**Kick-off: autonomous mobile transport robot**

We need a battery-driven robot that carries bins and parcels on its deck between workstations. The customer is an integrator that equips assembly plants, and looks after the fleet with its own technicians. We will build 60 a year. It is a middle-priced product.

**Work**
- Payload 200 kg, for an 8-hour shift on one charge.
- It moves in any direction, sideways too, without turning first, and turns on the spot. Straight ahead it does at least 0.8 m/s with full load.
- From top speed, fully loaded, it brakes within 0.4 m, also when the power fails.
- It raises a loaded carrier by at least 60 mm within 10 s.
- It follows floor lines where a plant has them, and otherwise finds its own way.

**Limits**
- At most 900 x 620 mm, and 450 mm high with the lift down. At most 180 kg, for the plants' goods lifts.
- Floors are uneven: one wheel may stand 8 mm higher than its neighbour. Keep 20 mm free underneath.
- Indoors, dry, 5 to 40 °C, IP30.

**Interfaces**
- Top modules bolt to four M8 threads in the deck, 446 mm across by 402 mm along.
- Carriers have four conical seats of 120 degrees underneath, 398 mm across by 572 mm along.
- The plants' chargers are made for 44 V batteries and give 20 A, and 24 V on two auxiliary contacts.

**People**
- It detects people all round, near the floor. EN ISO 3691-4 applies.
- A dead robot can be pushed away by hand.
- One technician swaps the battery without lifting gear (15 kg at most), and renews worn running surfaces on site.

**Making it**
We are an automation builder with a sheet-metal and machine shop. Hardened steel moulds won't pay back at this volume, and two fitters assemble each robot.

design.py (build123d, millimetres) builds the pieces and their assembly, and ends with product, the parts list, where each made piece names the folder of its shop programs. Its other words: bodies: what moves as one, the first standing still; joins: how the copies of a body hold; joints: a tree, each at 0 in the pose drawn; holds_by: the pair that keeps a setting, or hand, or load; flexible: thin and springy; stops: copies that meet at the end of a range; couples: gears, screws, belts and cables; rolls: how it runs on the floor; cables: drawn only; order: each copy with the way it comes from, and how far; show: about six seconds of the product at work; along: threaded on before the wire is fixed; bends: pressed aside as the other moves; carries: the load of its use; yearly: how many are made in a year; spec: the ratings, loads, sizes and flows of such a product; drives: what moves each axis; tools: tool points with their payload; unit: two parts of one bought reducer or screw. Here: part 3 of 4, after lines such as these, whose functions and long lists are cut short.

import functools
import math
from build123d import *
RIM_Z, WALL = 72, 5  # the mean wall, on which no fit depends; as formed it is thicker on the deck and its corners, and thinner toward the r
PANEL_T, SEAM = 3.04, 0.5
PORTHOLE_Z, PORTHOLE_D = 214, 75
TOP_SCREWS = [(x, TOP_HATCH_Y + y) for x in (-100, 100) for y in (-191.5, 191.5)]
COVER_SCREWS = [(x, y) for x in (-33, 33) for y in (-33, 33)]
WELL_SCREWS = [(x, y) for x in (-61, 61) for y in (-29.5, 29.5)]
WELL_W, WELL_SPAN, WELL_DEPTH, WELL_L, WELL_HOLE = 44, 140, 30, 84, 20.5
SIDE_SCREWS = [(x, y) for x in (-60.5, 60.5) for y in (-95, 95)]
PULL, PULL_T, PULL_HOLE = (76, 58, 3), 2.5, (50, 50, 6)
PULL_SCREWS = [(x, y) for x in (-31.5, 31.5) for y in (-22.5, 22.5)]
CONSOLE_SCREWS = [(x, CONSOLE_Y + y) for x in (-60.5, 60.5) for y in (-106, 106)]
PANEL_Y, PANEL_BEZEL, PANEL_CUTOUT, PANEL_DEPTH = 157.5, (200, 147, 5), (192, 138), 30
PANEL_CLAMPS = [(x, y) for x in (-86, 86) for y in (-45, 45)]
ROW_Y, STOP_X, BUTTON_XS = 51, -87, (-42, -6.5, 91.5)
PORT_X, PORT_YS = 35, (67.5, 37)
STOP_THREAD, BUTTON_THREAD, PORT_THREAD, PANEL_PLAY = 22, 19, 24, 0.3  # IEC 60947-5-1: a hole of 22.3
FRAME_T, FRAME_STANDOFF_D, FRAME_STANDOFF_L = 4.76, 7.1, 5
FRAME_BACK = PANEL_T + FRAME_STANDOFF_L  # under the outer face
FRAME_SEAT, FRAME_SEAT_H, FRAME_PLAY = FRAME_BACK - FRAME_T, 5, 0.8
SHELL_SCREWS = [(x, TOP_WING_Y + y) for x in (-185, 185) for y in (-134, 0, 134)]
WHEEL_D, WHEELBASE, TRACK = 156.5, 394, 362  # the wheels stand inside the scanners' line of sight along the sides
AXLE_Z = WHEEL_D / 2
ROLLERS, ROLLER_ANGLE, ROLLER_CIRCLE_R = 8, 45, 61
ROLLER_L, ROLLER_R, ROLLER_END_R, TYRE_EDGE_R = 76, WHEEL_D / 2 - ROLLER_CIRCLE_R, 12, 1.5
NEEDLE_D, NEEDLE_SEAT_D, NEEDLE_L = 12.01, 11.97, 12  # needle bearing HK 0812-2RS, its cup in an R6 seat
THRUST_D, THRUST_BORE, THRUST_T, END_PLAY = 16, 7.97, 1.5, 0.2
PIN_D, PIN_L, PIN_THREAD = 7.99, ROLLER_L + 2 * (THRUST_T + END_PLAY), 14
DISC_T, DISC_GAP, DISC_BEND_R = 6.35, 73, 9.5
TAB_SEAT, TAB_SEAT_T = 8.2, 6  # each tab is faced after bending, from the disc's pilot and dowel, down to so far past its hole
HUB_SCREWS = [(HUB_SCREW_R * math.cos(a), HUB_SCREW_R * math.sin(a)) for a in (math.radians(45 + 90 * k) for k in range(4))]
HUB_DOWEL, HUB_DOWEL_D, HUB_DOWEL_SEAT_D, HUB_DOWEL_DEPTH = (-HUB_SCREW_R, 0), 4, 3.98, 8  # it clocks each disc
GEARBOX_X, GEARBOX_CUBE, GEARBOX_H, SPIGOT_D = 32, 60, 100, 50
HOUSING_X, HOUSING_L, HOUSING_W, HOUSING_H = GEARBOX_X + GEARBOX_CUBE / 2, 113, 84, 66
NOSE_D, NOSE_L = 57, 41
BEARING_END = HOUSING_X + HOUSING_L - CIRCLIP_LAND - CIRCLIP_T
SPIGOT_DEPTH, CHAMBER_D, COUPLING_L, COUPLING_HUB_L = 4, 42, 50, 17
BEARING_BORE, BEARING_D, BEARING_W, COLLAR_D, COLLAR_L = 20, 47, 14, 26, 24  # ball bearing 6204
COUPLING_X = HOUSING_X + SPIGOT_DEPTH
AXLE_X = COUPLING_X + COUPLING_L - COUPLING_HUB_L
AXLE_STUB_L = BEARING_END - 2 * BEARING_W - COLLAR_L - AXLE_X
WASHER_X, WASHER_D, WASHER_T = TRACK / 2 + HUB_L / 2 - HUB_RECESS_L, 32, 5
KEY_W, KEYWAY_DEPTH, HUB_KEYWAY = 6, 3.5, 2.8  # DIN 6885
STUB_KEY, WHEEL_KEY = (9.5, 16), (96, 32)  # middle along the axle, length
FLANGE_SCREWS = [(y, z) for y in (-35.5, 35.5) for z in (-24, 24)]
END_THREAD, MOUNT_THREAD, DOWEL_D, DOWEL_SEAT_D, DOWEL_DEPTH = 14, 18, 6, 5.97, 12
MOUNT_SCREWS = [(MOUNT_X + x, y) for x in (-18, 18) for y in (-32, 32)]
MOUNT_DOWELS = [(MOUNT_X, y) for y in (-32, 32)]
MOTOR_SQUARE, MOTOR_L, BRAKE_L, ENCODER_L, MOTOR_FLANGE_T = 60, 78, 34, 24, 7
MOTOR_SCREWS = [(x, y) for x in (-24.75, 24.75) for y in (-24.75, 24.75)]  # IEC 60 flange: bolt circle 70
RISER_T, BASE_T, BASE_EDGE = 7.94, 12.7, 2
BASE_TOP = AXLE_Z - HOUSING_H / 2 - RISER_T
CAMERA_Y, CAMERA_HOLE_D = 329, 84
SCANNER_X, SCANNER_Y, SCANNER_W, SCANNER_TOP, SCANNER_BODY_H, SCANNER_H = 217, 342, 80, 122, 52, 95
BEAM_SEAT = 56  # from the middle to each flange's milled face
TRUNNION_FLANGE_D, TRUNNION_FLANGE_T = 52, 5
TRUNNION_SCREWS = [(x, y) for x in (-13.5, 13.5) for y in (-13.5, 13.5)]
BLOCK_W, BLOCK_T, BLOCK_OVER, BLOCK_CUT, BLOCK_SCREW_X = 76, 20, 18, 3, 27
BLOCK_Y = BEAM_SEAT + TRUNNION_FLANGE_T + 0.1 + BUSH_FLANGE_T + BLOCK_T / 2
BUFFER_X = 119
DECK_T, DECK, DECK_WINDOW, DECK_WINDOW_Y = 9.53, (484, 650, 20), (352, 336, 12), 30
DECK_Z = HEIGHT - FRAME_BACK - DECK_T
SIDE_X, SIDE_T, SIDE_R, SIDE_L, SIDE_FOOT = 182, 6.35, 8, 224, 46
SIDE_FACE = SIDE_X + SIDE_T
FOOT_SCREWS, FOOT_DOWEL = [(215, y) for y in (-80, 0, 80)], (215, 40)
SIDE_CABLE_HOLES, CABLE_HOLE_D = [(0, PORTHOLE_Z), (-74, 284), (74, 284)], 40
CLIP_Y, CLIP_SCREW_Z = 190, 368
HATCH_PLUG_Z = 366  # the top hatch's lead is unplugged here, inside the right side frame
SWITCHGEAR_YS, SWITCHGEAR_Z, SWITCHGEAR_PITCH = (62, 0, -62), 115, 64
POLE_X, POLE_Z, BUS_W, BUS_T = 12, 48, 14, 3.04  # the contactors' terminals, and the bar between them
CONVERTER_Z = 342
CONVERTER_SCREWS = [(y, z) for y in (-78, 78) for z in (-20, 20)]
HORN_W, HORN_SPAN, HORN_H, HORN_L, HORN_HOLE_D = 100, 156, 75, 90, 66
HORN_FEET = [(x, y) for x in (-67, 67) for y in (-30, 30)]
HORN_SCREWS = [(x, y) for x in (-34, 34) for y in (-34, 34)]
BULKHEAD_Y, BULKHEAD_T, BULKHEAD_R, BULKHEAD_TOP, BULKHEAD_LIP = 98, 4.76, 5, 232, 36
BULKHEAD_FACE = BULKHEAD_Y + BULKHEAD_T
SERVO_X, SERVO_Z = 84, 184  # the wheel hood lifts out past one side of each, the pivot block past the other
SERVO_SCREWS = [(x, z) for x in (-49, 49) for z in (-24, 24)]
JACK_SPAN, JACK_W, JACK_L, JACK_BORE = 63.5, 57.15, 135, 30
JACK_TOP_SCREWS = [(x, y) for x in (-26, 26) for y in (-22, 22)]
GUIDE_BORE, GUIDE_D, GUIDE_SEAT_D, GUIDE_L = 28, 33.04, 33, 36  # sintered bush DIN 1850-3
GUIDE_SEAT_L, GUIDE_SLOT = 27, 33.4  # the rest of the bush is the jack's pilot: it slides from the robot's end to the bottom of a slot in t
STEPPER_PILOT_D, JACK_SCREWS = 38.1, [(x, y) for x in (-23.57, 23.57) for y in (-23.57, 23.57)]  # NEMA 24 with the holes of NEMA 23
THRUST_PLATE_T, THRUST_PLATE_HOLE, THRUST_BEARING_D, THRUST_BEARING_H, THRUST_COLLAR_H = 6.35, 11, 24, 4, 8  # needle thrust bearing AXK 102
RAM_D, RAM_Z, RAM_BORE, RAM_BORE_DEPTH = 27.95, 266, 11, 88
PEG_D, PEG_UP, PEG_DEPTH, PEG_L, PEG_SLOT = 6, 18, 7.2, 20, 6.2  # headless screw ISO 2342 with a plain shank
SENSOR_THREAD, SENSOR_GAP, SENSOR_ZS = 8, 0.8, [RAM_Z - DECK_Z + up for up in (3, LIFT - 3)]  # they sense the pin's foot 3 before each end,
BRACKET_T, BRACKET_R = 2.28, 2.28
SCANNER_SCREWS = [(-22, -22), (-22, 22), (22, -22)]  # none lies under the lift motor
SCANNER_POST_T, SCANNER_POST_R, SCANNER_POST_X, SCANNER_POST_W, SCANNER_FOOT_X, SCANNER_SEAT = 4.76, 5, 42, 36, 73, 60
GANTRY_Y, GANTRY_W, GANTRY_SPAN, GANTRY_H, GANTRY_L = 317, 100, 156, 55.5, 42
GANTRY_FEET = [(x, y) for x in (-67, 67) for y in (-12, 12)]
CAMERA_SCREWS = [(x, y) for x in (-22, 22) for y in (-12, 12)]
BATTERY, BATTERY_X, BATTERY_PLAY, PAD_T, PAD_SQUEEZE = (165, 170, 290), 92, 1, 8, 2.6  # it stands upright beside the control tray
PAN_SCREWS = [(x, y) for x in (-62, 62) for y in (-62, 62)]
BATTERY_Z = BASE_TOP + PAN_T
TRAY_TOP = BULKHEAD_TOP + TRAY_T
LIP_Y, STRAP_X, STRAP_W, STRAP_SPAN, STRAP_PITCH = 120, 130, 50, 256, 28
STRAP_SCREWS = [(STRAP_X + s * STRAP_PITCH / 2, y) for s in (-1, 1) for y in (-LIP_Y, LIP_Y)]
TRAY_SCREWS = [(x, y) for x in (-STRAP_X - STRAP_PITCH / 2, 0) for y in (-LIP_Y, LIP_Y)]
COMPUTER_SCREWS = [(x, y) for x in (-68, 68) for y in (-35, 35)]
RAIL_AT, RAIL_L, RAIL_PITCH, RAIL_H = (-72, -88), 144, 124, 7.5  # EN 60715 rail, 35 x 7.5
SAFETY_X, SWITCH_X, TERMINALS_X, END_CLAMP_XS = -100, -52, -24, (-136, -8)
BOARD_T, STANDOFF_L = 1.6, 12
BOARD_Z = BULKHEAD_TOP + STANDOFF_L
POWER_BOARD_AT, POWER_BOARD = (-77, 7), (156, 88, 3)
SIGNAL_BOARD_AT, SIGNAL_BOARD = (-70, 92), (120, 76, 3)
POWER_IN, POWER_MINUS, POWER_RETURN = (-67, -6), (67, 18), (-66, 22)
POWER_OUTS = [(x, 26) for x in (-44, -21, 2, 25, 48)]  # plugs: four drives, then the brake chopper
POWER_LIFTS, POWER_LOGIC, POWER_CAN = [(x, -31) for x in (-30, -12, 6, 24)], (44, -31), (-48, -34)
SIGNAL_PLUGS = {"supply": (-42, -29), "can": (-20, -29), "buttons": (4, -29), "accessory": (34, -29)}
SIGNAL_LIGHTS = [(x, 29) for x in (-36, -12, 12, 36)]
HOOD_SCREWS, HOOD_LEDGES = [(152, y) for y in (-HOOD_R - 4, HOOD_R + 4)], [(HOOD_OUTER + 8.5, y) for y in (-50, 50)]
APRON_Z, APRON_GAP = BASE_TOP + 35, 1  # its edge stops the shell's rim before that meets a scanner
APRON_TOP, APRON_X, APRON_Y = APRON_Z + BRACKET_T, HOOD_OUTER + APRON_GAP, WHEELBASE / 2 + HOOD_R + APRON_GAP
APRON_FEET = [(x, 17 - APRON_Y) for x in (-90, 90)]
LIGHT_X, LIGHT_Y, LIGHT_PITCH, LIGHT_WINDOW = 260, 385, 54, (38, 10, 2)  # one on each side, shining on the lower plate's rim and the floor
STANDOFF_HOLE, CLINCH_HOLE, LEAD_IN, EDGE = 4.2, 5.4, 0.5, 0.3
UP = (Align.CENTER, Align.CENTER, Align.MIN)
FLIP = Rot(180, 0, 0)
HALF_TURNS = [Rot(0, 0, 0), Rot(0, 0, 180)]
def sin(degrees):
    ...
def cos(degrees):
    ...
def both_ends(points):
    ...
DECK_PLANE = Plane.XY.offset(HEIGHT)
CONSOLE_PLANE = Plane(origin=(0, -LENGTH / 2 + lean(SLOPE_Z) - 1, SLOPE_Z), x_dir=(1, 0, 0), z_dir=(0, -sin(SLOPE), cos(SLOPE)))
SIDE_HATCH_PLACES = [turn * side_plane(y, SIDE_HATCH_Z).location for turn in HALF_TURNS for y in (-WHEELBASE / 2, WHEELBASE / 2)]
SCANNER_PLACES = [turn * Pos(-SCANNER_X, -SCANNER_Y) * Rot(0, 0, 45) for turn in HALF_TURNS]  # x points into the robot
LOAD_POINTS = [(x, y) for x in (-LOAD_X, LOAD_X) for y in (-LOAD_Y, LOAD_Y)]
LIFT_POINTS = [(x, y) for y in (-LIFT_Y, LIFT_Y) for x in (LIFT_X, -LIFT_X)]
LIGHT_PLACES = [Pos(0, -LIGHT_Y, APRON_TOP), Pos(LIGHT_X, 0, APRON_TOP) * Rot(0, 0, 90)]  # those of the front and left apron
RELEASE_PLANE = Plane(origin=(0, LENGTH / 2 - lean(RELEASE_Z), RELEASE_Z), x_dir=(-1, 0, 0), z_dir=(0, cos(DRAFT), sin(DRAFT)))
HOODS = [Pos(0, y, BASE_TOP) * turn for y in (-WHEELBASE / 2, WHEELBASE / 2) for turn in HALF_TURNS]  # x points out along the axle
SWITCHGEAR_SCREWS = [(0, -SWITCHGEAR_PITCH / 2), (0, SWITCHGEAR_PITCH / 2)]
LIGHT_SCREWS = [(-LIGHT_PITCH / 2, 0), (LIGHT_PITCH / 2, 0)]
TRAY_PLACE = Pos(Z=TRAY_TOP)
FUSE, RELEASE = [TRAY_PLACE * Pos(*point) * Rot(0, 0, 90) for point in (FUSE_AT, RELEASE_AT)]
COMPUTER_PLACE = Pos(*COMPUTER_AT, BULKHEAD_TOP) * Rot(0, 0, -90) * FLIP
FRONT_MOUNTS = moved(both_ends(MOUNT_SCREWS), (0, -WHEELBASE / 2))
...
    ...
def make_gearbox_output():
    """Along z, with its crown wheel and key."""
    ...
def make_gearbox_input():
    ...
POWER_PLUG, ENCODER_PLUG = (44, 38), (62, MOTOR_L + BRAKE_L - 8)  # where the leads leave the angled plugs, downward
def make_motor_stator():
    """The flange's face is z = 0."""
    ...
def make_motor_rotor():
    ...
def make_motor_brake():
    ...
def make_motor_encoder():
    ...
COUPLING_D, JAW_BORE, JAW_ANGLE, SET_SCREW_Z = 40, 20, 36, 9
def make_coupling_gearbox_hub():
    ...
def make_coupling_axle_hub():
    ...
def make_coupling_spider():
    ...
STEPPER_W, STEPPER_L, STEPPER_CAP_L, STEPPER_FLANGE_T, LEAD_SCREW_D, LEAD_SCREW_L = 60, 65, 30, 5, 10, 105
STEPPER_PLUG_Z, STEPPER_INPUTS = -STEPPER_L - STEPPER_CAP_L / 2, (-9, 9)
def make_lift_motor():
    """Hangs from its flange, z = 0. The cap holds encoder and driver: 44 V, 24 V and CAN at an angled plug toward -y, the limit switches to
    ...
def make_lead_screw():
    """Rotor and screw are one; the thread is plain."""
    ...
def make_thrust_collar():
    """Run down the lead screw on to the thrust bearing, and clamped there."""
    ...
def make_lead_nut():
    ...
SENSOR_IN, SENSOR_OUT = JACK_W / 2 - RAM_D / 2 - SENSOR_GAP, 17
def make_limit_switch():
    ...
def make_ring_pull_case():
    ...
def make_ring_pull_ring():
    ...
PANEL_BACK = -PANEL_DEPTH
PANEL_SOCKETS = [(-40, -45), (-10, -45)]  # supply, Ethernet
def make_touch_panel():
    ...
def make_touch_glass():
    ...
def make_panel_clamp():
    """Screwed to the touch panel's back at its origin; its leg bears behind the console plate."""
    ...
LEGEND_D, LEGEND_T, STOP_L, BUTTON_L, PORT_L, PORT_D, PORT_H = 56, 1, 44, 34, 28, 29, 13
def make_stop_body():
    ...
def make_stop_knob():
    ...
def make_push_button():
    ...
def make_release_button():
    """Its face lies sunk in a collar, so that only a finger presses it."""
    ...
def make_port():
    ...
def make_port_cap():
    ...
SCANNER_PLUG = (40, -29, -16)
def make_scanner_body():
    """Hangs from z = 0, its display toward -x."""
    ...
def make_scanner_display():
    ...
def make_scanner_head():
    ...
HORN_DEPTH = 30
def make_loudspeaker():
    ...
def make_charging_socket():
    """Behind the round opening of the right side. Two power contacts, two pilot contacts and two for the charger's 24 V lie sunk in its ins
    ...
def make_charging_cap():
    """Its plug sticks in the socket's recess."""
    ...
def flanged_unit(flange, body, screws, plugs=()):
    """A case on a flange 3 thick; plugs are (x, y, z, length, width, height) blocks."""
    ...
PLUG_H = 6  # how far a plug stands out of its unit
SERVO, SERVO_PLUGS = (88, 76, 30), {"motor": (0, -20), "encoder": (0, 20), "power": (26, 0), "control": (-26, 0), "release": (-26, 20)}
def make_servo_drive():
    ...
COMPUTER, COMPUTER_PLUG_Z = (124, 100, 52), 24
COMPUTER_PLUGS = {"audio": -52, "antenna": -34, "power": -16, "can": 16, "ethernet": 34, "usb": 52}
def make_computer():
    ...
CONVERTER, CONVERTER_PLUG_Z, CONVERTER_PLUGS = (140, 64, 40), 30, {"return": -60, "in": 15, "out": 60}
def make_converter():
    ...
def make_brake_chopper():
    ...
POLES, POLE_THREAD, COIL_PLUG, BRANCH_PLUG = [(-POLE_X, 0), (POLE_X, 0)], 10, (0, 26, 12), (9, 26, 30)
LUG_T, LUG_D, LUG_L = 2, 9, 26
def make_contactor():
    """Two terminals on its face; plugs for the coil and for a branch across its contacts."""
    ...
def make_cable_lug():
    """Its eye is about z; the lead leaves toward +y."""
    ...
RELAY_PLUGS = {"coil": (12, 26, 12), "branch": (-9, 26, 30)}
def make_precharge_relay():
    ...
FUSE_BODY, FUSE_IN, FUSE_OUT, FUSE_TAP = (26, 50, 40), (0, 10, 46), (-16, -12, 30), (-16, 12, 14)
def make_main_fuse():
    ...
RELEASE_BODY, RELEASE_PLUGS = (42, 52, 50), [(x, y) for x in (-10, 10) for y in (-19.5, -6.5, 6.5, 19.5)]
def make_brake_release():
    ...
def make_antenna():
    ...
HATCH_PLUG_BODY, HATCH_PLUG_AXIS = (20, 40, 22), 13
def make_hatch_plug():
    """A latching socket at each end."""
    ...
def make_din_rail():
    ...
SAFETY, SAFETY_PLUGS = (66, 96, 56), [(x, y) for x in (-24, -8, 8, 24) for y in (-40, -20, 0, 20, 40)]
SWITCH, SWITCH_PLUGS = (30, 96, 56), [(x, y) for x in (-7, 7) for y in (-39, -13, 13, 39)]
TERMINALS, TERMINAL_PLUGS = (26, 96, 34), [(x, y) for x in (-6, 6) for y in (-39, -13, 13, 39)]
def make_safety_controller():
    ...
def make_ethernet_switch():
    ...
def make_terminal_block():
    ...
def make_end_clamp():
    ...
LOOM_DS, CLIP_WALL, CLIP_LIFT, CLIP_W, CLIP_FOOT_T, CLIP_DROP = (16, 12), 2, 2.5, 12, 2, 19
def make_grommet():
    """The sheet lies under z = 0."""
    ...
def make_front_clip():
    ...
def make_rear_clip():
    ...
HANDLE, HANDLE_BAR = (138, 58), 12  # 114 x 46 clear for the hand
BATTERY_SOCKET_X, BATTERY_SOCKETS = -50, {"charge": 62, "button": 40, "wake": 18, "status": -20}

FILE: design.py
SERVICE_PLUG, SERVICE_PLUG_Y, SERVICE_POLES = (40, 40, 24), -56, {"plus": -9, "minus": 9}


def make_battery():
    """Handle and sockets are on top; the leads leave toward -x."""
    top = BATTERY[2]
    with BuildPart() as pack:
        extrude(rounded((*BATTERY[:2], 8)), amount=top)
        chamfer(pack.edges().group_by(Axis.Z)[-1] + pack.edges().group_by(Axis.Z)[0], 3)
        y, z = (HANDLE[0] - HANDLE_BAR) / 2, top + HANDLE[1] - HANDLE_BAR / 2
        extrude(Plane.YZ * folded([(-y, top), (-y, z), (y, z), (y, top)], HANDLE_BAR, 8), amount=8, both=True)
        with Locations(*[(BATTERY_SOCKET_X, y, top) for y in BATTERY_SOCKETS.values()]):
            Box(SERVICE_PLUG[0], 18, 16, align=UP)
        add(drilled(Plane.XY.offset(top), [(BATTERY_SOCKET_X, SERVICE_PLUG_Y + y) for y in SERVICE_POLES.values()], 8, 16), mode=Mode.SUBTRACT)
    return pack.part


def make_service_plug():
    """Both poles; pulled up by its bow, it isolates the battery."""
    with BuildPart() as plug:
        extrude(rounded((*SERVICE_PLUG[:2], 3)), amount=SERVICE_PLUG[2])
        add(drilled(Plane.XY, [(0, y) for y in SERVICE_POLES.values()], 8, 15))
        extrude(Plane.YZ * folded([(-18, SERVICE_PLUG[2]), (-18, 46), (18, 46), (18, SERVICE_PLUG[2])], 4, 4), amount=5, both=True)
    return plug.part


CAMERA_H, CAMERA_PLUG = 34, (0, -28, 10)


def make_line_camera():
    """Hangs from z = 0; lens and ring light are toward +y."""
    with BuildPart() as camera:
        extrude(rounded((60, 68, 5)), amount=-CAMERA_H)
        with Locations((0, CAMERA_Y - GANTRY_Y, -CAMERA_H)):
            add(turned([(0, 0), (21, 0), (30, -10), (30, -18), (14, -18), (12, -12), (0, -12)]))
        add(drilled(Plane.XY.offset(CAMERA_PLUG[2]), [CAMERA_PLUG[:2]], 11, CAMERA_PLUG[2]))
        add(drilled(Plane.XY, CAMERA_SCREWS, 4, 9), mode=Mode.SUBTRACT)
    return camera.part


LIGHT_H = 10


def make_signal_light():
    """It shines toward -z."""
    return flanged_unit((LIGHT_PITCH + 10, 14), (44, 14, LIGHT_H), LIGHT_SCREWS)


SOCKET_THREAD, SOCKET_L = 20, 20


def make_accessory_socket():
    r = SOCKET_THREAD / 2
    with BuildPart() as socket:
        add(turned([(0, -SOCKET_L), (r - 2, -SOCKET_L), (r - 2, -12), (r, -12), (r, 0), (13, 0), (13, 3), (r, 3), (r, 14), (r - 2, 14), (r - 2, 4), (0, 4)]))
        with Locations((0, 0, 4)):
            with PolarLocations(5, 8):
                Cylinder(0.6, 7, align=UP)
    return socket.part


# ---- Where the copies stand ----

DRIVE_NAMES, HANDS = ["front left", "front right", "rear left", "rear right"], [1, -1, -1, 1]
DRIVES = [Pos(0, y, AXLE_Z) * turn for y in (-WHEELBASE / 2, WHEELBASE / 2) for turn in HALF_TURNS]  # x points out along the axle
HOUSINGS = [drive * FLIP for drive in DRIVES[:2]] + DRIVES[2:]  # the front ones stand on their mounting face, the rear ones hang from it
SHAFTS = [housing * Plane(origin=(0, 0, 0), x_dir=(0, 0, 1), z_dir=(1, 0, 0)).location for housing in HOUSINGS]  # z points out
WHEELS = [shaft * Pos(Z=TRACK / 2) for shaft in SHAFTS]
GEARBOXES = [drive * Pos(GEARBOX_X, 0) for drive in DRIVES]
MOTORS = [gearbox * Pos(Z=GEARBOX_H) for gearbox in GEARBOXES]
ENDS = [Location(), FLIP]
ROLLER_PLACES = [wheel * Rot(0, 0, k * 360 / ROLLERS) * Pos(ROLLER_CIRCLE_R, 0) * Rot(-hand * ROLLER_ANGLE, 0, 0) for wheel, hand in zip(WHEELS, HANDS) for k in range(ROLLERS)]
ROLLER_ENDS = [roller * end for roller in ROLLER_PLACES for end in ENDS]
DISC_FACES = [[wheel * end * Pos(Z=-DISC_GAP / 2 - DISC_T) for end in ENDS] for wheel in WHEELS]
BEARINGS = [shaft * Pos(Z=AXLE_X + AXLE_STUB_L + z) for shaft in SHAFTS for z in (0, BEARING_W + COLLAR_L)]
SET_SCREWS = [shaft * Pos(r + 8, 0, z) * Rot(0, 90, 0) for shaft in SHAFTS for r, z in ((GEAR_SHAFT_D / 2 + 2, COUPLING_X + SET_SCREW_Z), (KEYWAYS[0][2] + KEY_W, COUPLING_X + COUPLING_L - SET_SCREW_Z))]
PIVOT = Pos(0, WHEELBASE / 2, AXLE_Z)
PIVOT_SIDES = [PIVOT * turn * Plane.XZ.location for turn in HALF_TURNS]  # z points away from the beam
BLOCKS = [side * Pos(Z=BLOCK_Y - BLOCK_T / 2) * Rot(0, 180, 0) for side in PIVOT_SIDES]
BASE, UNDERSIDE = Pos(Z=BASE_TOP), Pos(Z=BASE_TOP - BASE_T)
DECK_TOP = DECK_PLANE.location
CONSOLE = CONSOLE_PLANE.location
CONSOLE_BACK = CONSOLE * Pos(Z=-PANEL_T)
TOUCH_PANEL = CONSOLE * Pos(0, PANEL_Y)
CLAMPS = [TOUCH_PANEL * Pos(x, y, PANEL_BACK) * Rot(0, 0, 0 if x > 0 else 180) for x, y in PANEL_CLAMPS]
WELL = DECK_TOP * Pos(Z=-PANEL_T) * FLIP
PULLS = [DECK_TOP * place for place in TOP_PULLS] + [hatch * SIDE_PULL for hatch in SIDE_HATCH_PLACES]
LEFT_FACE, RIGHT_FACE = [turn * Plane.YZ.offset(SIDE_FACE).location for turn in HALF_TURNS]
PORTHOLES = [face * Pos(0, PORTHOLE_Z) for face in (LEFT_FACE, RIGHT_FACE)]
SWITCHGEAR = [RIGHT_FACE * Pos(y, SWITCHGEAR_Z) for y in SWITCHGEAR_YS]
CONTACTORS, RELAY = SWITCHGEAR[::2], SWITCHGEAR[1]
LUGS = [contactor * Pos(*pole, POLE_Z) for contactor, pole in zip(CONTACTORS, POLES[::-1])]
BUS_BAR = RELAY * Pos(Z=POLE_Z)
ANTENNA = LEFT_FACE * Pos(SWITCHGEAR_YS[1], SWITCHGEAR_Z)
CHOPPER, CONVERTER_PLACE = [face * Pos(0, CONVERTER_Z) for face in (LEFT_FACE, RIGHT_FACE)]
SERVOS = [turn * Plane.XZ.offset(BULKHEAD_FACE).location * Pos(x, SERVO_Z) for turn, xs in zip(HALF_TURNS, ((SERVO_X, -SERVO_X), (-SERVO_X, SERVO_X))) for x in xs]
SCANNERS = [place * Pos(Z=SCANNER_TOP) for place in SCANNER_PLACES]
GANTRIES = [turn * Pos(0, GANTRY_Y, APRON_TOP) for turn in HALF_TURNS[::-1]]
CAMERAS = [gantry * Pos(Z=GANTRY_H - BRACKET_T) for gantry in GANTRIES]
LIGHTS = [turn * light for turn in HALF_TURNS for light in LIGHT_PLACES]  # front, left, rear, right
BATTERY_PLACE, STRAP = Pos(BATTERY_X, 0, BATTERY_Z), TRAY_PLACE * Pos(STRAP_X, 0) * Rot(0, 0, 90)
BATTERY_TOP = BATTERY_PLACE * Pos(BATTERY_SOCKET_X, 0, BATTERY[2])
BACKED = [(DECK_TOP, TOP_SCREWS), (CONSOLE, CONSOLE_SCREWS), *[(place, SIDE_SCREWS) for place in SIDE_HATCH_PLACES]]
SAFETY_PLACE, SWITCH_PLACE, TERMINALS_PLACE = [Pos(x, RAIL_AT[1], TRAY_TOP + RAIL_H) for x in (SAFETY_X, SWITCH_X, TERMINALS_X)]
POWER_BOARD_PLACE, SIGNAL_BOARD_PLACE = Pos(*POWER_BOARD_AT, BOARD_Z), Pos(*SIGNAL_BOARD_AT, BOARD_Z)
JACKS = [Pos(x, y, DECK_Z) * Rot(0, 0, 0 if y > 0 else 180) for x, y in LIFT_POINTS]  # y points to the robot's end
RAMS, STEPPERS = [[jack * Pos(Z=z) for jack in JACKS] for z in (RAM_Z - DECK_Z, -JACK_L - THRUST_PLATE_T)]
SENSORS = [jack * SENSOR_FACE.location * Pos(z, 0) for jack in JACKS for z in SENSOR_ZS]
CLIPS = [Plane(origin=(side * SIDE_X, end * CLIP_Y, CLIP_SCREW_Z), x_dir=(0, -side, 0), z_dir=(-side, 0, 0)).location for end in (-1, 1) for side in (1, -1)]
HATCH_PLUG = Plane(origin=(-SIDE_X, 0, HATCH_PLUG_Z), x_dir=(0, 0, -1), z_dir=(1, 0, 0)).location
FRONT_DOWEL_L, REAR_DOWEL_L, SHORT_DOWEL_L, HUB_DOWEL_L = 30, 16, 20, 14


def on(places, points, z=0):
    """The points of a pattern, on each of the places."""
    return [place * Pos(x, y, z) for place in places for x, y in points]


def under(places, points, z=0):
    return [place * FLIP for place in on(places, points, z)]


def each(piece, places):
    return [place * piece for place in places]


if __name__ == "__main__":
    assembly = Compound(children=[
        BASE * make_lower_plate(),  # Lower plate-1
        Location() * make_shell(),  # Shell-1

        DECK_TOP * Pos(Z=-FRAME_SEAT) * make_top_frame(),  # Top frame-1
        CONSOLE * Pos(Z=-FRAME_SEAT) * make_console_frame(),  # Console frame-1
        *each(make_hatch_frame(), on(SIDE_HATCH_PLACES, [(0, 0)], -FRAME_SEAT)),  # Hatch frame
        *each(ring(FRAME_STANDOFF_D, 4, FRAME_STANDOFF_L), [screw for place, screws in BACKED for screw in on([place], screws, -FRAME_BACK)]),  # Frame standoff
        *each(sunk_screw(4, 12), on([DECK_TOP], SHELL_SCREWS, -FRAME_SEAT)),  # Shell screw
        RELEASE_PLANE.location * make_release_button(),  # Release button-1
        DECK_TOP * make_top_hatch(),  # Top hatch-1
        DECK_TOP * make_connector_cover(),  # Connector cover-1
        WELL * make_connector_well(),  # Connector well-1
        *each(make_clinch_nut(), on([WELL], COVER_SCREWS + WELL_SCREWS, BRACKET_T) + under(PORTHOLES, HORN_SCREWS, HORN_H - BRACKET_T) + under(HALF_TURNS, APRON_NUTS, APRON_Z)),  # Clinch nut
        WELL * Pos(Z=WELL_DEPTH - BRACKET_T) * FLIP * make_accessory_socket(),  # Accessory socket-1
        WELL * Pos(Z=WELL_DEPTH) * nut(SOCKET_THREAD, 24, 4),  # Socket nut-1
        *each(sunk_screw(4, 8), on([DECK_TOP], TOP_SCREWS)),  # Top hatch screw
        *each(sunk_screw(4, 8), on([DECK_TOP], WELL_SCREWS + COVER_SCREWS)),  # Cover screw
        *each(make_side_hatch(), SIDE_HATCH_PLACES),  # Side hatch
        *each(sunk_screw(4, 8), on(SIDE_HATCH_PLACES, SIDE_SCREWS) + on([CONSOLE], CONSOLE_SCREWS)),  # Hatch screw
        *each(make_ring_pull_case(), PULLS),  # Ring pull case
        *each(make_ring_pull_ring(), PULLS),  # Ring pull ring
        *each(sunk_screw(4, 12), on(PULLS, PULL_SCREWS, PULL_T)),  # Ring pull screw
        *each(make_lock_nut(), under(PULLS, PULL_SCREWS, -PANEL_T)),  # Ring pull nut
        CONSOLE * make_console_plate(),  # Console plate-1
        TOUCH_PANEL * make_touch_panel(),  # Touch panel-1
        TOUCH_PANEL * make_touch_glass(),  # Touch glass-1
        *each(make_panel_clamp(), CLAMPS),  # Panel clamp
        *each(button_screw(4, 8), under(CLAMPS, [(0, 0)], -2)),  # Panel clamp screw
        CONSOLE * Pos(STOP_X, ROW_Y) * ring(LEGEND_D, STOP_THREAD + PANEL_PLAY, LEGEND_T),  # Stop legend ring-1
        CONSOLE * Pos(STOP_X, ROW_Y) * make_stop_body(),  # Stop switch-1
        CONSOLE * Pos(STOP_X, ROW_Y) * make_stop_knob(),  # Stop knob-1
        CONSOLE_BACK * Pos(STOP_X, ROW_Y) * FLIP * nut(STOP_THREAD, 26, 4),  # Stop nut-1
        *each(make_push_button(), on([CONSOLE], [(x, ROW_Y) for x in BUTTON_XS])),  # Push button
        *each(nut(BUTTON_THREAD, 22, 3), under([CONSOLE_BACK], [(x, ROW_Y) for x in BUTTON_XS]) + under([RELEASE_PLANE.location], [(0, 0)], -WALL)),  # Button nut
        CONSOLE * Pos(PORT_X, PORT_YS[0]) * make_port(),  # USB port-1
        CONSOLE * Pos(PORT_X, PORT_YS[1]) * make_port(),  # Ethernet port-1
        *each(make_port_cap(), on([CONSOLE], [(PORT_X, y) for y in PORT_YS])),  # Port cap
        *each(ring(PORT_THREAD + 4, PORT_THREAD, 4), under([CONSOLE_BACK], [(PORT_X, y) for y in PORT_YS])),  # Port nut
        Pos(Z=DECK_Z + DECK_T) * make_deck_frame(),  # Deck frame-1
        *each(make_side_frame(), HALF_TURNS),  # Side frame
        *each(make_bulkhead(), HALF_TURNS),  # Bulkhead
        *each(cap_screw(8, 16), on(HALF_TURNS, FOOT_SCREWS, BASE_TOP + SIDE_T)),  # Frame screw
        *each(dowel(SHORT_DOWEL_L), on([UNDERSIDE], FRAME_DOWELS)),  # Frame dowel
        *each(make_grommet(), on([RIGHT_FACE], SIDE_CABLE_HOLES)),  # Grommet
        *each(make_front_clip(), CLIPS[:2]),  # Front loom clip
        *each(make_rear_clip(), CLIPS[2:]),  # Rear loom clip
        *each(button_screw(4, 8), on(CLIPS, [(0, 0)], CLIP_FOOT_T)),  # Clip screw
        HATCH_PLUG * make_hatch_plug(),  # Hatch connector-1
        *each(button_screw(4, 8), on([HATCH_PLUG], SWITCHGEAR_SCREWS, 3)),  # Hatch connector screw
        *each(make_load_post(), on([DECK_TOP], LOAD_POINTS, -FRAME_BACK)),  # Load post
        *each(nut(POST_THREAD, 24, 8), under([Location()], LOAD_POINTS, DECK_Z)),  # Load post nut
        *each(make_jack_housing(), JACKS),  # Jack housing
        *each(sunk_screw(5, 20), on(JACKS, JACK_TOP_SCREWS, DECK_T)),  # Jack screw
        *each(ring(GUIDE_D, GUIDE_BORE, GUIDE_L, LEAD_IN), on(JACKS, [(0, 0)], -GUIDE_SEAT_L)),  # Guide bush
        *each(make_lift_pin(), RAMS),  # Lift pin
        *each(make_guide_screw(), on([ram * PEG_FACE.location for ram in RAMS], [(0, PEG_UP)], -PEG_DEPTH)),  # Guide screw
        *each(make_lead_nut(), RAMS),  # Lead nut
        *each(make_lead_screw(), STEPPERS),  # Lead screw
        *each(make_lift_motor(), STEPPERS),  # Lift motor
        *each(make_thrust_plate(), STEPPERS),  # Thrust plate
        *each(ring(THRUST_BEARING_D, LEAD_SCREW_D + 0.1, THRUST_BEARING_H), on(JACKS, [(0, 0)], -JACK_L)),  # Thrust bearing
        *each(make_thrust_collar(), on(JACKS, [(0, 0)], THRUST_BEARING_H - JACK_L)),  # Thrust collar
        *each(cap_screw(5, 20), under(STEPPERS, JACK_SCREWS, -STEPPER_FLANGE_T)),  # Lift motor screw
        *each(make_limit_switch(), SENSORS),  # Limit switch
        *each(nut(SENSOR_THREAD, 13, 4), SENSORS),  # Switch nut
        *each(make_drive_housing(), on(HOUSINGS, [(HOUSING_X, 0)])),  # Drive housing
        *each(make_axle(), on(SHAFTS, [(0, 0)], AXLE_X)),  # Axle
        *each(ring(28.6, BEARING_BORE, BEARING_W), BEARINGS),  # Bearing inner ring
        *each(ring(BEARING_D, 29.2, BEARING_W, 0.3), BEARINGS),  # Bearing outer ring
        *each(make_circlip(), on(SHAFTS, [(0, 0)], BEARING_END)),  # Circlip
        *each(parallel_key(STUB_KEY[1]), on(SHAFTS, [(KEYWAYS[0][2], 0)], AXLE_X + STUB_KEY[0])),  # Coupling key
        *each(parallel_key(WHEEL_KEY[1]), on(SHAFTS, [(KEYWAYS[1][2], 0)], AXLE_X + WHEEL_KEY[0])),  # Wheel key
        *each(make_coupling_gearbox_hub(), on(SHAFTS, [(0, 0)], COUPLING_X)),  # Coupling gearbox hub
        *each(make_coupling_spider(), on(SHAFTS, [(0, 0)], COUPLING_X + COUPLING_HUB_L)),  # Coupling spider
        *each(make_coupling_axle_hub(), under(SHAFTS, [(0, 0)], COUPLING_X + COUPLING_L)),  # Coupling axle hub
        *each(make_set_screw(), SET_SCREWS),  # Coupling set screw
        *each(make_gearbox_case(), GEARBOXES),  # Gearbox case
        *each(make_gearbox_output(), on(SHAFTS, [(0, 0)], GEARBOX_X)),  # Gearbox output
        *each(make_gearbox_input(), GEARBOXES),  # Gearbox input
        *each(cap_screw(5, 20), under([drive * Plane.YZ.location for drive in DRIVES], FLANGE_SCREWS, HOUSING_X - GEARBOX_FLANGE_T)),  # Gearbox screw
        *each(make_motor_stator(), MOTORS),  # Motor stator
        *each(make_motor_rotor(), MOTORS),  # Motor rotor
        *each(make_motor_brake(), MOTORS),  # Motor brake
        *each(make_motor_encoder(), MOTORS),  # Motor encoder
        *each(cap_screw(4, 16), on(MOTORS, MOTOR_SCREWS, MOTOR_FLANGE_T)),  # Motor screw
        *each(make_spacer_ring(), on(SHAFTS, [(0, 0)], BEARING_END)),  # Spacer ring
        *each(make_hub(), WHEELS),  # Hub
        *each(make_end_washer(), on(SHAFTS, [(0, 0)], WASHER_X)),  # End washer
        *each(button_screw(8, 20), on(SHAFTS, [(0, 0)], WASHER_X + WASHER_T)),  # Wheel screw
        *each(make_right_wheel_disc(), [face for faces, hand in zip(DISC_FACES, HANDS) if hand > 0 for face in faces]),  # Right hand disc
        *each(make_left_wheel_disc(), [face for faces, hand in zip(DISC_FACES, HANDS) if hand < 0 for face in faces]),  # Left hand disc
        *each(sunk_screw(5, 16), under([face for faces in DISC_FACES for face in faces], HUB_SCREWS)),  # Disc screw
        *each(dowel(HUB_DOWEL_L, HUB_DOWEL_D), under([face for faces in DISC_FACES for face in faces], [HUB_DOWEL], DISC_T + HUB_DOWEL_DEPTH)),  # Hub dowel
        *each(make_roller_core(), ROLLER_PLACES),  # Roller core
        *each(make_roller_tyre(), ROLLER_PLACES),  # Roller tyre
        *each(make_roller_pin(), ROLLER_PLACES),  # Roller pin
        *each(ring(NEEDLE_D, 8.02, NEEDLE_L), on(ROLLER_ENDS, [(0, 0)], ROLLER_L / 2 - NEEDLE_L - 0.3)),  # Needle bearing
        *each(ring(THRUST_D, THRUST_BORE, THRUST_T), on(ROLLER_ENDS, [(0, 0)], PIN_L / 2 - THRUST_T)),  # Thrust washer
        *each(make_shoulder_screw(), on(ROLLER_ENDS, [(0, 0)], PIN_L / 2 + TAB_SEAT_T)),  # Roller screw
        *each(make_riser(), on(DRIVES[:2], [(HOUSING_X, 0)], BASE_TOP - AXLE_Z)),  # Riser
        *each(dowel(FRONT_DOWEL_L), on([BASE], FRONT_DOWELS, RISER_T + DOWEL_DEPTH - FRONT_DOWEL_L)),  # Front dowel
        *each(cap_screw(6, 85), on([BASE], FRONT_MOUNTS, RISER_T + HOUSING_H)),  # Front drive screw
        PIVOT * make_axle_beam(),  # Axle beam-1
        *each(dowel(REAR_DOWEL_L), on([PIVOT], both_ends(MOUNT_DOWELS), HOUSING_H / 2 - DOWEL_DEPTH)),  # Rear dowel
        *each(cap_screw(8, 20), on([PIVOT], both_ends(MOUNT_SCREWS), BEAM_TOP)),  # Rear drive screw
        *each(make_trunnion(), on(PIVOT_SIDES, [(0, 0)], BEAM_SEAT)),  # Trunnion
        *each(sunk_screw(4, 10), on(PIVOT_SIDES, TRUNNION_SCREWS, BEAM_SEAT + TRUNNION_FLANGE_T)),  # Trunnion screw
        *each(make_pivot_block(), BLOCKS),  # Pivot block
        *each(make_pivot_bush(), BLOCKS),  # Pivot bush
        *each(dowel(SHORT_DOWEL_L), on([BASE], BLOCK_DOWELS, DOWEL_DEPTH - SHORT_DOWEL_L)),  # Block dowel
        *each(cap_screw(8, 70), on([PIVOT * Pos(0, -WHEELBASE / 2)], BLOCK_MOUNTS, BLOCK_OVER)),  # Pivot block screw
        *each(make_buffer(), under([BASE], [(s * BUFFER_X, WHEELBASE / 2) for s in (1, -1)])),  # Buffer
        *each(make_scanner_bracket(), on(SCANNER_PLACES, [(0, 0)], BASE_TOP)),  # Scanner bracket
        *each(make_scanner_body(), SCANNERS),  # Scanner body
        *each(make_scanner_head(), SCANNERS),  # Scanner head
        *each(make_scanner_display(), SCANNERS),  # Scanner display
        *each(button_screw(4, 10), on(SCANNERS, SCANNER_SCREWS, SCANNER_POST_T)),  # Scanner screw
        *each(cap_screw(5, 12), on([BASE], SCANNER_MOUNTS, SCANNER_POST_T)),  # Scanner bracket screw
        *each(make_wheel_hood(), HOODS),  # Wheel hood
        *each(cap_screw(4, 50), on(HOODS, HOOD_SCREWS, HOOD_BOSS_H)),  # Hood screw
        *each(make_splash_flap(), on([drive * Plane.YZ.location for drive in DRIVES], [(0, 0)], HOUSING_X + HOUSING_L - NOSE_L)),  # Splash flap
        *each(make_apron(), HALF_TURNS),  # Apron
        *each(button_screw(4, 10), on(HOODS, HOOD_LEDGES, HOOD_BOSS_H)),  # Apron screw
        *each(button_screw(4, 10), on(HALF_TURNS, APRON_FEET, BASE_TOP + BRACKET_T)),  # Apron foot screw
        *each(make_camera_bracket(), GANTRIES),  # Camera bracket
        *each(make_line_camera(), CAMERAS),  # Line camera
        *each(button_screw(4, 8), on(CAMERAS, CAMERA_SCREWS, BRACKET_T)),  # Camera screw
        *each(button_screw(4, 8), on(GANTRIES, GANTRY_FEET, BRACKET_T)),  # Camera bracket screw
        *each(make_signal_light(), LIGHTS),  # Signal light
        *each(button_screw(4, 8), on(LIGHTS, LIGHT_SCREWS, 3)),  # Light screw
        BASE * Pos(BATTERY_X, 0) * make_battery_pan(),  # Battery pan-1
        *each(sunk_screw(4, 12), on([BATTERY_PLACE], PAN_SCREWS)),  # Pan screw
        BATTERY_PLACE * make_battery(),  # Battery-1
        BATTERY_TOP * Pos(0, SERVICE_PLUG_Y) * make_service_plug(),  # Service plug-1
        STRAP * make_battery_strap(),  # Battery strap-1
        STRAP * Pos(Z=STRAP_H - BRACKET_T) * make_battery_pad(),  # Battery pad-1
        *each(cap_screw(5, 16), on([TRAY_PLACE], STRAP_SCREWS, BRACKET_T)),  # Strap screw
        *each(make_porthole_bracket(), PORTHOLES),  # Porthole bracket
        *each(button_screw(4, 8), on(PORTHOLES, HORN_FEET, BRACKET_T)),  # Porthole bracket screw
        PORTHOLES[0] * Pos(Z=HORN_H) * make_loudspeaker(),  # Loudspeaker-1
        PORTHOLES[1] * Pos(Z=HORN_H) * make_charging_socket(),  # Charging socket-1
        PORTHOLES[1] * Pos(Z=HORN_H) * make_charging_cap(),  # Charging cap-1
        *each(button_screw(4, 8), on(PORTHOLES, HORN_SCREWS, HORN_H + 3)),  # Porthole screw
        FUSE * make_main_fuse(),  # Main fuse-1
        RELEASE * make_brake_release(),  # Brake release-1
        CONTACTORS[0] * make_contactor(),  # Contactor-1
        CONTACTORS[1] * make_contactor(),  # Precharge contactor-1
        RELAY * make_precharge_relay(),  # Precharge relay-1
        BUS_BAR * make_bus_bar(),  # Bus bar-1
        *each(make_cable_lug(), LUGS),  # Cable lug
        *each(cap_screw(6, 10), on(LUGS, [(0, 0)], LUG_T) + on([BUS_BAR], [(-BUS_PITCH / 2, 0), (BUS_PITCH / 2, 0)], BUS_T)),  # Terminal screw
        ANTENNA * make_antenna(),  # Antenna-1
        *each(button_screw(4, 8), on([*SWITCHGEAR, ANTENNA, FUSE, RELEASE], SWITCHGEAR_SCREWS, 3)),  # Switchgear screw
        CONVERTER_PLACE * make_converter(),  # Converter-1
        CHOPPER * make_brake_chopper(),  # Brake chopper-1
        *each(button_screw(4, 8), on([CONVERTER_PLACE, CHOPPER], CONVERTER_SCREWS, 3)),  # Converter screw
        *each(make_servo_drive(), SERVOS),  # Servo drive
        *each(button_screw(4, 8), on(SERVOS, SERVO_SCREWS, 3)),  # Servo drive screw
        TRAY_PLACE * make_control_tray(),  # Control tray-1
        *each(cap_screw(5, 12), on([TRAY_PLACE], TRAY_SCREWS)),  # Tray screw
        COMPUTER_PLACE * make_computer(),  # Computer-1
        *each(button_screw(4, 8), on([COMPUTER_PLACE], COMPUTER_SCREWS, 3)),  # Computer screw
        TRAY_PLACE * Pos(*RAIL_AT) * make_din_rail(),  # Rail-1
        *each(button_screw(4, 6), on([TRAY_PLACE], RAIL_SCREWS, 1)),  # Rail screw
        SAFETY_PLACE * make_safety_controller(),  # Safety controller-1
        SWITCH_PLACE * make_ethernet_switch(),  # Ethernet switch-1
        TERMINALS_PLACE * make_terminal_block(),  # Terminal block-1
        *each(make_end_clamp(), on([TRAY_PLACE], [(x, RAIL_AT[1]) for x in END_CLAMP_XS], RAIL_H)),  # End clamp
        *each(ring(STANDOFF_HOLE, 3, STANDOFF_L), on([Location()], STANDOFF_POINTS, BULKHEAD_TOP)),  # Standoff
        POWER_BOARD_PLACE * make_power_board(),  # Power board-1
        SIGNAL_BOARD_PLACE * make_signal_board(),  # Signal board-1
        *each(button_screw(3, 6), on([Location()], STANDOFF_POINTS, BOARD_Z + BOARD_T)),  # Board screw
    ])


# ---- Cables ----


def plug(place, point=(0, 0, 0), direction=(0, 0, 1)):
    """Where a cable leaves a unit, and the way it goes."""
    start = (place * Pos(*point)).position
    return start, (place * Pos(*point) * Pos(*direction)).position - start


def lead(d, start, first, corners, end, last, colour="black", end_on="chassis"):
    """A cable that runs first mm out of start, through the corners, and last mm into end. None in a corner keeps the value before it."""
    points = [start[0], start[0] + start[1] * first] if first else [start[0]]
    for corner in corners:
        points.append(Vector(*[old if new is None else new for old, new in zip(points[-1], corner)]))
    points += [end[0] + end[1] * last, end[0]] if last else [end[0]]
    ways = [(b - a).normalized() for a, b in zip(points, points[1:])]
    through = [(points[0], ways[0])]
    for corner, before, after in zip(points[1:], ways, ways[1:]):
        tangent = BEND * d * math.tan(math.radians(before.get_angle(after)) / 2)
        through += [(corner - before * tangent, before), (corner + after * tangent, after)]
    through.append((points[-1], ways[-1]))
    bodies = ["chassis"] * (len(through) - 2) + [end_on] * 2
    return {"d": d, "finish": f"{colour} rubber", "through": [[body, [round(v, 2) for v in p], [round(v, 3) for v in w]] for body, (p, w) in zip(bodies, through)]}


def arch(d, start, end, z, colour="grey"):
    """From one upright plug over to another, at that height."""
    return lead(d, start, z - start[0].Z, [], end, z - end[0].Z, colour)


def down_to(d, start, first, corners, end, z, colour="grey"):
    """Through the corners, then over at height z and down into an upright plug."""
    return lead(d, start, first, [*corners, (None, None, z)], end, z - end[0].Z, colour)


def loomed(d, start, first, before, clip, behind, end, z, colour="black"):
    """Through the corners before a loom clip, the clip and the corners behind it; then over at height z and down into an upright plug."""
    return lead(d, start, first, before + through_clip(*clip) + behind, end, z - end[0].Z, colour)


def through_clip(clip, slot, run):
    """The corners that lie run mm before and behind a clip. A front loom has six slots round one, a rear loom three."""
    loom_d, count, r = (LOOM_DS[0], 6, 5.2 * (slot < 6)) if clip < 2 else (LOOM_DS[1], 3, 3)
    middle = (CLIPS[clip] * Pos(0, -CLIP_DROP, loom_d / 2 + CLIP_LIFT)).position
    x, z = middle.X - math.copysign(r, middle.X) * sin(360 * slot / count), middle.Z + r * cos(360 * slot / count)
    return [(x, math.copysign(CLIP_Y + y, middle.Y), z) for y in (run, -run)]


BEND = 3.3  # bend radius in diameters
BACK, FORWARD, DOWNWARD, LEFTWARD, RIGHTWARD = (0, 1, 0), (0, -1, 0), (0, 0, -1), (1, 0, 0), (-1, 0, 0)
SAFETY_AT = [plug(SAFETY_PLACE, (x, y, SAFETY[2] + PLUG_H)) for x, y in SAFETY_PLUGS]
SWITCH_AT = [plug(SWITCH_PLACE, (x, y, SWITCH[2] + PLUG_H)) for x, y in SWITCH_PLUGS]

TERMINALS_AT = [plug(TERMINALS_PLACE, (x, y, TERMINALS[2] + PLUG_H)) for x, y in TERMINAL_PLUGS]
RELEASE_UNIT_AT = [plug(RELEASE, (x, y, RELEASE_BODY[2] + PLUG_H)) for x, y in RELEASE_PLUGS]
COMPUTER_AT_PLUG = {name: plug(COMPUTER_PLACE, (x, COMPUTER[1] / 2 + PLUG_H, COMPUTER_PLUG_Z), BACK) for name, x in COMPUTER_PLUGS.items()}
SERVO_AT = [{name: plug(servo, (x, y, SERVO[2] + PLUG_H)) for name, (x, y) in SERVO_PLUGS.items()} for servo in SERVOS]
CONVERTER_AT = {name: plug(CONVERTER_PLACE, (x, -CONVERTER[1] / 2 - PLUG_H, CONVERTER_PLUG_Z), FORWARD) for name, x in CONVERTER_PLUGS.items()}
CHOPPER_AT = plug(CHOPPER, (CONVERTER_PLUGS["out"], -CONVERTER[1] / 2 - PLUG_H, CONVERTER_PLUG_Z), FORWARD)
POWER_AT = {point: plug(POWER_BOARD_PLACE, (*point, BOARD_T)) for point in (POWER_IN, POWER_MINUS, POWER_RETURN, POWER_LOGIC, POWER_CAN, *POWER_OUTS, *POWER_LIFTS)}
SIGNAL_AT = {name: plug(SIGNAL_BOARD_PLACE, (x, y, BOARD_T)) for name, (x, y) in SIGNAL_PLUGS.items()}
LIGHT_OUT_AT = [plug(SIGNAL_BOARD_PLACE, (x, y, BOARD_T)) for x, y in SIGNAL_LIGHTS]
LIGHT_AT = [plug(light, (0, 0, LIGHT_H)) for light in LIGHTS]
SCANNER_AT = [plug(place, (SCANNER_PLUG[0] + 10, *SCANNER_PLUG[1:]), LEFTWARD) for place in SCANNERS]
CAMERA_AT = [plug(place, CAMERA_PLUG) for place in CAMERAS]
PANEL_AT = [plug(TOUCH_PANEL, (x, y, PANEL_BACK - 8), DOWNWARD) for x, y in PANEL_SOCKETS]
BUTTON_AT = [plug(CONSOLE, (x, ROW_Y, -BUTTON_L), DOWNWARD) for x in BUTTON_XS]
PORT_AT = [plug(CONSOLE, (PORT_X, y, -PORT_L), DOWNWARD) for y in PORT_YS]
SPEAKER_AT, CHARGE_AT, PILOT_AT, WAKE_AT = [plug(PORTHOLES[k], (x, 0, HORN_H - HORN_DEPTH), DOWNWARD) for k, x in ((0, 0), (1, 0), (1, 9), (1, -9))]
STOP_AT = [plug(CONSOLE, (STOP_X + x, ROW_Y, -STOP_L), DOWNWARD) for x in (0, 6)]
HATCH_PLUG_AT = [plug(HATCH_PLUG, (0, y * (HATCH_PLUG_BODY[1] / 2 + PLUG_H), HATCH_PLUG_AXIS), (0, y, 0)) for y in (-1, 1)]
LUG_AT = [plug(place, (0, LUG_L, LUG_D / 2), BACK) for place in LUGS]
COIL_AT = [plug(place, COIL_PLUG, BACK) for place in CONTACTORS] + [plug(RELAY, RELAY_PLUGS["coil"], BACK)]
BATTERY_AT = {name: plug(BATTERY_TOP, (-SERVICE_PLUG[0] / 2, y, 8), RIGHTWARD) for name, y in BATTERY_SOCKETS.items()}
POLE_AT = {name: plug(BATTERY_TOP, (-SERVICE_PLUG[0] / 2, SERVICE_PLUG_Y + y, SERVICE_PLUG[2] / 2), RIGHTWARD) for name, y in SERVICE_POLES.items()}
FUSE_AT_PLUG = {"in": plug(FUSE, FUSE_IN), "out": plug(FUSE, FUSE_OUT, RIGHTWARD), "tap": plug(FUSE, FUSE_TAP, RIGHTWARD)}
LIFT_AT = [plug(stepper, (0, -STEPPER_W / 2 - 6, STEPPER_PLUG_Z + 5)) for stepper in STEPPERS]
CARRIERS = ["chassis", "chassis", "rocker", "rocker"]

# Rails
#   44 V, battery, 28 A rated and 80 A peak, in 16 mm2: service plug, main fuse 50 A, two contactors in series, power board;
#   there a 20 A fuse for each servo drive and the brake chopper, and 10 A for the lift. A full battery has 50.4 V; the chopper clamps at 54.
#   The first contactor and the precharge relay close half a second early and fill the capacitors; the relay opens again, so either contactor isolates alone.
#   44 V, tap of the main fuse, 10 A: the converter.
#   44 V, charging socket, 20 A: the battery's fused charge relay.
#   24 V, charger, 0.5 A, by the socket's auxiliary contacts and the wake lead: the battery's protection board and that relay's coil. So a flat or switched-off robot charges
#   with nothing else alive, and the socket is dead without a charger. The pilot contacts only tell the safety controller to bar the drives.
#   24 V, converter, 10 A, through the distribution block. At most: computer with loudspeaker 20 W, safety controller with scanners, coils, brakes and drives 55, switch with cameras 9,
#   touch panel 4, signal board with accessory 58, lift drivers with limit switches 6, brake release 1.
#   24 V, cells of the brake release, 1 A: the four brakes, through the stop button's third contact and the release button in series. A robot with a flat battery can be pushed
#   while that button is held, and can't drive; let go, or with the stop button pressed, the brakes fall in at once.
#   On the mean of a shift, with no accessory: computer 10 W, scanners 12, safety controller 5, contactor coils 2, switch 3, cameras 6, touch panel 4, lift logic 4, brakes held 6,
#   drives' logic 6, lights and signal board 3. These 61 W take 66 from the battery, and driving, half of the trips loaded, 80: 90 % of its 1320 Wh last 8.1 hours.
# Loads and inputs
#   Each motor (7 A, 18 A peak) and its brake: its servo drive, by the motor lead. Each encoder: the same drive, by the encoder lead.
#   Each servo drive's 24 V, CAN, safe torque off and second encoder channel: the safety controller, by the control lead. Its brake's second feed: the brake release.
#   Each lift motor (1.6 A): the driver in its own cap, fed with 44 V, 24 V and CAN from the power board. Its two limit switches: that driver's 24 V and inputs.
#   Stop button (two channels), reset button, both scanners, charging pilot, brake release, the battery's status and the mirror contacts: inputs of the safety controller,
#   whose outputs hold the coils of both contactors and the precharge relay, and the drives' torque.
#   A stop ramps down at 1.5 m/s2, or 1 sideways, before torque and contactors drop; without power the brakes alone give 2.4 with the rated load, which tips at 4.3.
#   With a load the speed monitor allows 0.5 m/s sideways.
#   Cameras (PoE), touch panel, Ethernet port, computer and safety controller (with the scanners' data): the switch. USB port, loudspeaker and antenna: the computer.
#   Lights, buzzer, function button and, through the hatch connector, the accessory socket: the signal board; the buzzer is for service, and the loudspeaker gives the warnings. Power button: the battery's protection board.
# Every plug latches and grips its lead's sheath. No lead crosses the battery or its strap. The ties that bundle the leads between clips and grommets aren't drawn
CABLES = [
    # Supply
    lead(7, POLE_AT["plus"], 28, [(None, -114, None)], FUSE_AT_PLUG["in"], 58, "red"),
    lead(7, POLE_AT["minus"], 30, [], POWER_AT[POWER_MINUS], 50),
    lead(7, FUSE_AT_PLUG["out"], 24, [(-158, None, None), (None, -74, 284)], LUG_AT[0], 142, "red"),
    lead(7, LUG_AT[1], 145, [(-150, None, None)], POWER_AT[POWER_IN], 38, "red"),
    arch(4, plug(CONTACTORS[1], BRANCH_PLUG, BACK), plug(RELAY, RELAY_PLUGS["branch"], BACK), 158, "red"),
    lead(8, CHARGE_AT, 60, [(None, None, 338), (-54, 62, None)], BATTERY_AT["charge"], 0, "orange"),
    lead(4, WAKE_AT, 63, [(None, None, 346), (-30, 18, 338)], BATTERY_AT["wake"], 0, "blue"),
    lead(4, FUSE_AT_PLUG["tap"], 14, [(-166, None, None), (None, -68, 274), (-204, None, None)], CONVERTER_AT["in"], 30, "red"),
    lead(4, CONVERTER_AT["return"], 28, [(-196, 70, None), (-166, None, None)], POWER_AT[POWER_RETURN], 22),
    down_to(5, CONVERTER_AT["out"], 18, [(-140, -62, None)], TERMINALS_AT[5], 340, "blue"),
    lead(5, CHOPPER_AT, 22, [(None, 140, None), (-20, None, None)], POWER_AT[POWER_OUTS[4]], 36, "orange"),
    # Drives
    lead(6, SERVO_AT[0]["power"], 22, [(None, None, 320), (0, -140, None)], POWER_AT[POWER_OUTS[3]], 74, "orange"),
    lead(6, SERVO_AT[1]["power"], 22, [(None, None, 365), (-108, -117, None)], POWER_AT[POWER_OUTS[1]], 83, "orange"),
    lead(6, SERVO_AT[2]["power"], 22, [(None, None, 300), (0, 140, None)], POWER_AT[POWER_OUTS[2]], 54, "orange"),
    down_to(6, SERVO_AT[3]["power"], 24, [], POWER_AT[POWER_OUTS[0]], 300, "orange"),
    down_to(6, SERVO_AT[0]["control"], 28, [], SAFETY_AT[15], 335, "violet"),
    down_to(6, SERVO_AT[1]["control"], 26, [], SAFETY_AT[1], 332, "violet"),
    lead(6, SERVO_AT[2]["control"], 26, [(None, None, 328), (-9, 126, None)], SAFETY_AT[19], 24, "violet"),
    down_to(6, SERVO_AT[3]["control"], 26, [], SAFETY_AT[14], 328, "violet"),
    *[lead(7, SERVO_AT[i]["motor"], 16, [], plug(MOTORS[i], (POWER_PLUG[0], 0, POWER_PLUG[1]), DOWNWARD), 62, "orange", CARRIERS[i]) for i in range(4)],
    *[lead(5, SERVO_AT[i]["encoder"], 14, [(side * 112, end * 190, 200), (side * 112, end * 215, 232)], plug(MOTORS[i], (ENCODER_PLUG[0], 0, ENCODER_PLUG[1]), DOWNWARD), 18, "green", CARRIERS[i])
      for i, (side, end) in enumerate(((1, -1), (-1, -1), (1, 1), (-1, 1)))],
    # Brake release
    lead(4, SERVO_AT[0]["release"], 16, [(None, None, 312), (2, -130, None), (None, 100, None)], RELEASE_UNIT_AT[3], 18),
    lead(4, SERVO_AT[1]["release"], 19, [(None, None, 296), (-3, -142, None), (None, 110, 312)], RELEASE_UNIT_AT[7], 18),
    down_to(4, SERVO_AT[2]["release"], 16, [], RELEASE_UNIT_AT[4], 312, "black"),
    down_to(4, SERVO_AT[3]["release"], 16, [], RELEASE_UNIT_AT[1], 322, "black"),
    loomed(4, plug(RELEASE_PLANE.location, (0, 0, -BUTTON_L), DOWNWARD), 60, [(140, 270, 330)], (2, 0, 35), [], RELEASE_UNIT_AT[6], 354),
    loomed(4, STOP_AT[1], 38, [(-150, -225, 245)], (1, 3, 19), [(-160, -139, 295), (-20, 99, 373)], RELEASE_UNIT_AT[0], 346, "yellow"),
    lead(4, RELEASE_UNIT_AT[2], 30, [(-6, 95, None)], TERMINALS_AT[2], 40, "blue"),
    lead(4, RELEASE_UNIT_AT[5], 56, [(-10, 95, None)], SAFETY_AT[18], 42),
    # Lift
    loomed(5, LIFT_AT[0], 98, [], (0, 4, 36), [(0, -122, None)], POWER_AT[POWER_LIFTS[3]], 334, "orange"),
    loomed(5, LIFT_AT[1], 100, [], (1, 5, 40), [], POWER_AT[POWER_LIFTS[0]], 350, "orange"),
    loomed(5, LIFT_AT[2], 90, [], (2, 1, 24), [(-15, 135, None)], POWER_AT[POWER_LIFTS[2]], 311, "orange"),
    loomed(5, LIFT_AT[3], 100, [], (3, 2, 35), [], POWER_AT[POWER_LIFTS[1]], 306, "orange"),
    arch(4, TERMINALS_AT[6], POWER_AT[POWER_LOGIC], 302, "blue"),
    arch(4, SAFETY_AT[3], POWER_AT[POWER_CAN], 340, "violet"),
    *[lead(3, plug(SENSORS[2 * i + k], (0, 0, SENSOR_OUT)), 12 + 6 * k, [], plug(STEPPERS[i], (x, STEPPER_W / 2 + 4, STEPPER_PLUG_Z), BACK), 25 + 6 * k) for i in range(4) for k, x in enumerate(STEPPER_INPUTS)],
    # Stop circuit
    loomed(5, STOP_AT[0], 30, [(-142, -245, 225)], (1, 1, 33), [], SAFETY_AT[0], 326, "yellow"),
    loomed(4, BUTTON_AT[0], 50, [(-140, -254, 215)], (1, 0, 35), [], SAFETY_AT[5], 345),
    loomed(6, SCANNER_AT[0], 22, [(None, None, 170), (-160, -238, 215)], (1, 6, 34), [], SAFETY_AT[13], 350, "yellow"),
    loomed(6, SCANNER_AT[1], 22, [(None, None, 170), (160, 242, 215)], (2, 2, 40), [(-10, 128, None)], SAFETY_AT[11], 370, "yellow"),
    lead(4, COIL_AT[0], 118, [(-200, -86, 290), (-165, None, None), (None, None, 326)], SAFETY_AT[6], 18, "grey"),
    lead(4, COIL_AT[1], 118, [(-200, 82, 288), (-166, None, None), (None, None, 326)], SAFETY_AT[4], 22, "grey"),
    lead(3, COIL_AT[2], 74, [(-175, None, None), (None, None, 330)], SAFETY_AT[8], 22, "grey"),
    down_to(3, PILOT_AT, 64, [], SAFETY_AT[7], 345),
    lead(4, BATTERY_AT["status"], 16, [(None, None, 366)], SAFETY_AT[17], 54, "grey"),
    # 24 V
    down_to(4, COMPUTER_AT_PLUG["power"], 28, [], TERMINALS_AT[3], 312, "blue"),
    arch(4, TERMINALS_AT[7], SAFETY_AT[16], 330, "blue"),
    arch(4, TERMINALS_AT[0], SWITCH_AT[6], 324, "blue"),
    lead(4, TERMINALS_AT[1], 32, [(-56, -36, None)], SIGNAL_AT["supply"], 109, "blue"),
    loomed(4, PANEL_AT[0], 22, [(0, -248, None), (150, None, None)], (0, 3, 28), [], TERMINALS_AT[4], 325, "blue"),
    # Data
    loomed(5, PANEL_AT[1], 16, [(30, -244, None), (145, None, None)], (0, 5, 46), [], SWITCH_AT[0], 360, "green"),
    loomed(5, PORT_AT[1], 36, [(152, -252, 215)], (0, 0, 36), [], SWITCH_AT[4], 352, "green"),
    loomed(5, CAMERA_AT[0], 42, [(160, -238, None)], (0, 2, 24), [], SWITCH_AT[5], 335, "green"),
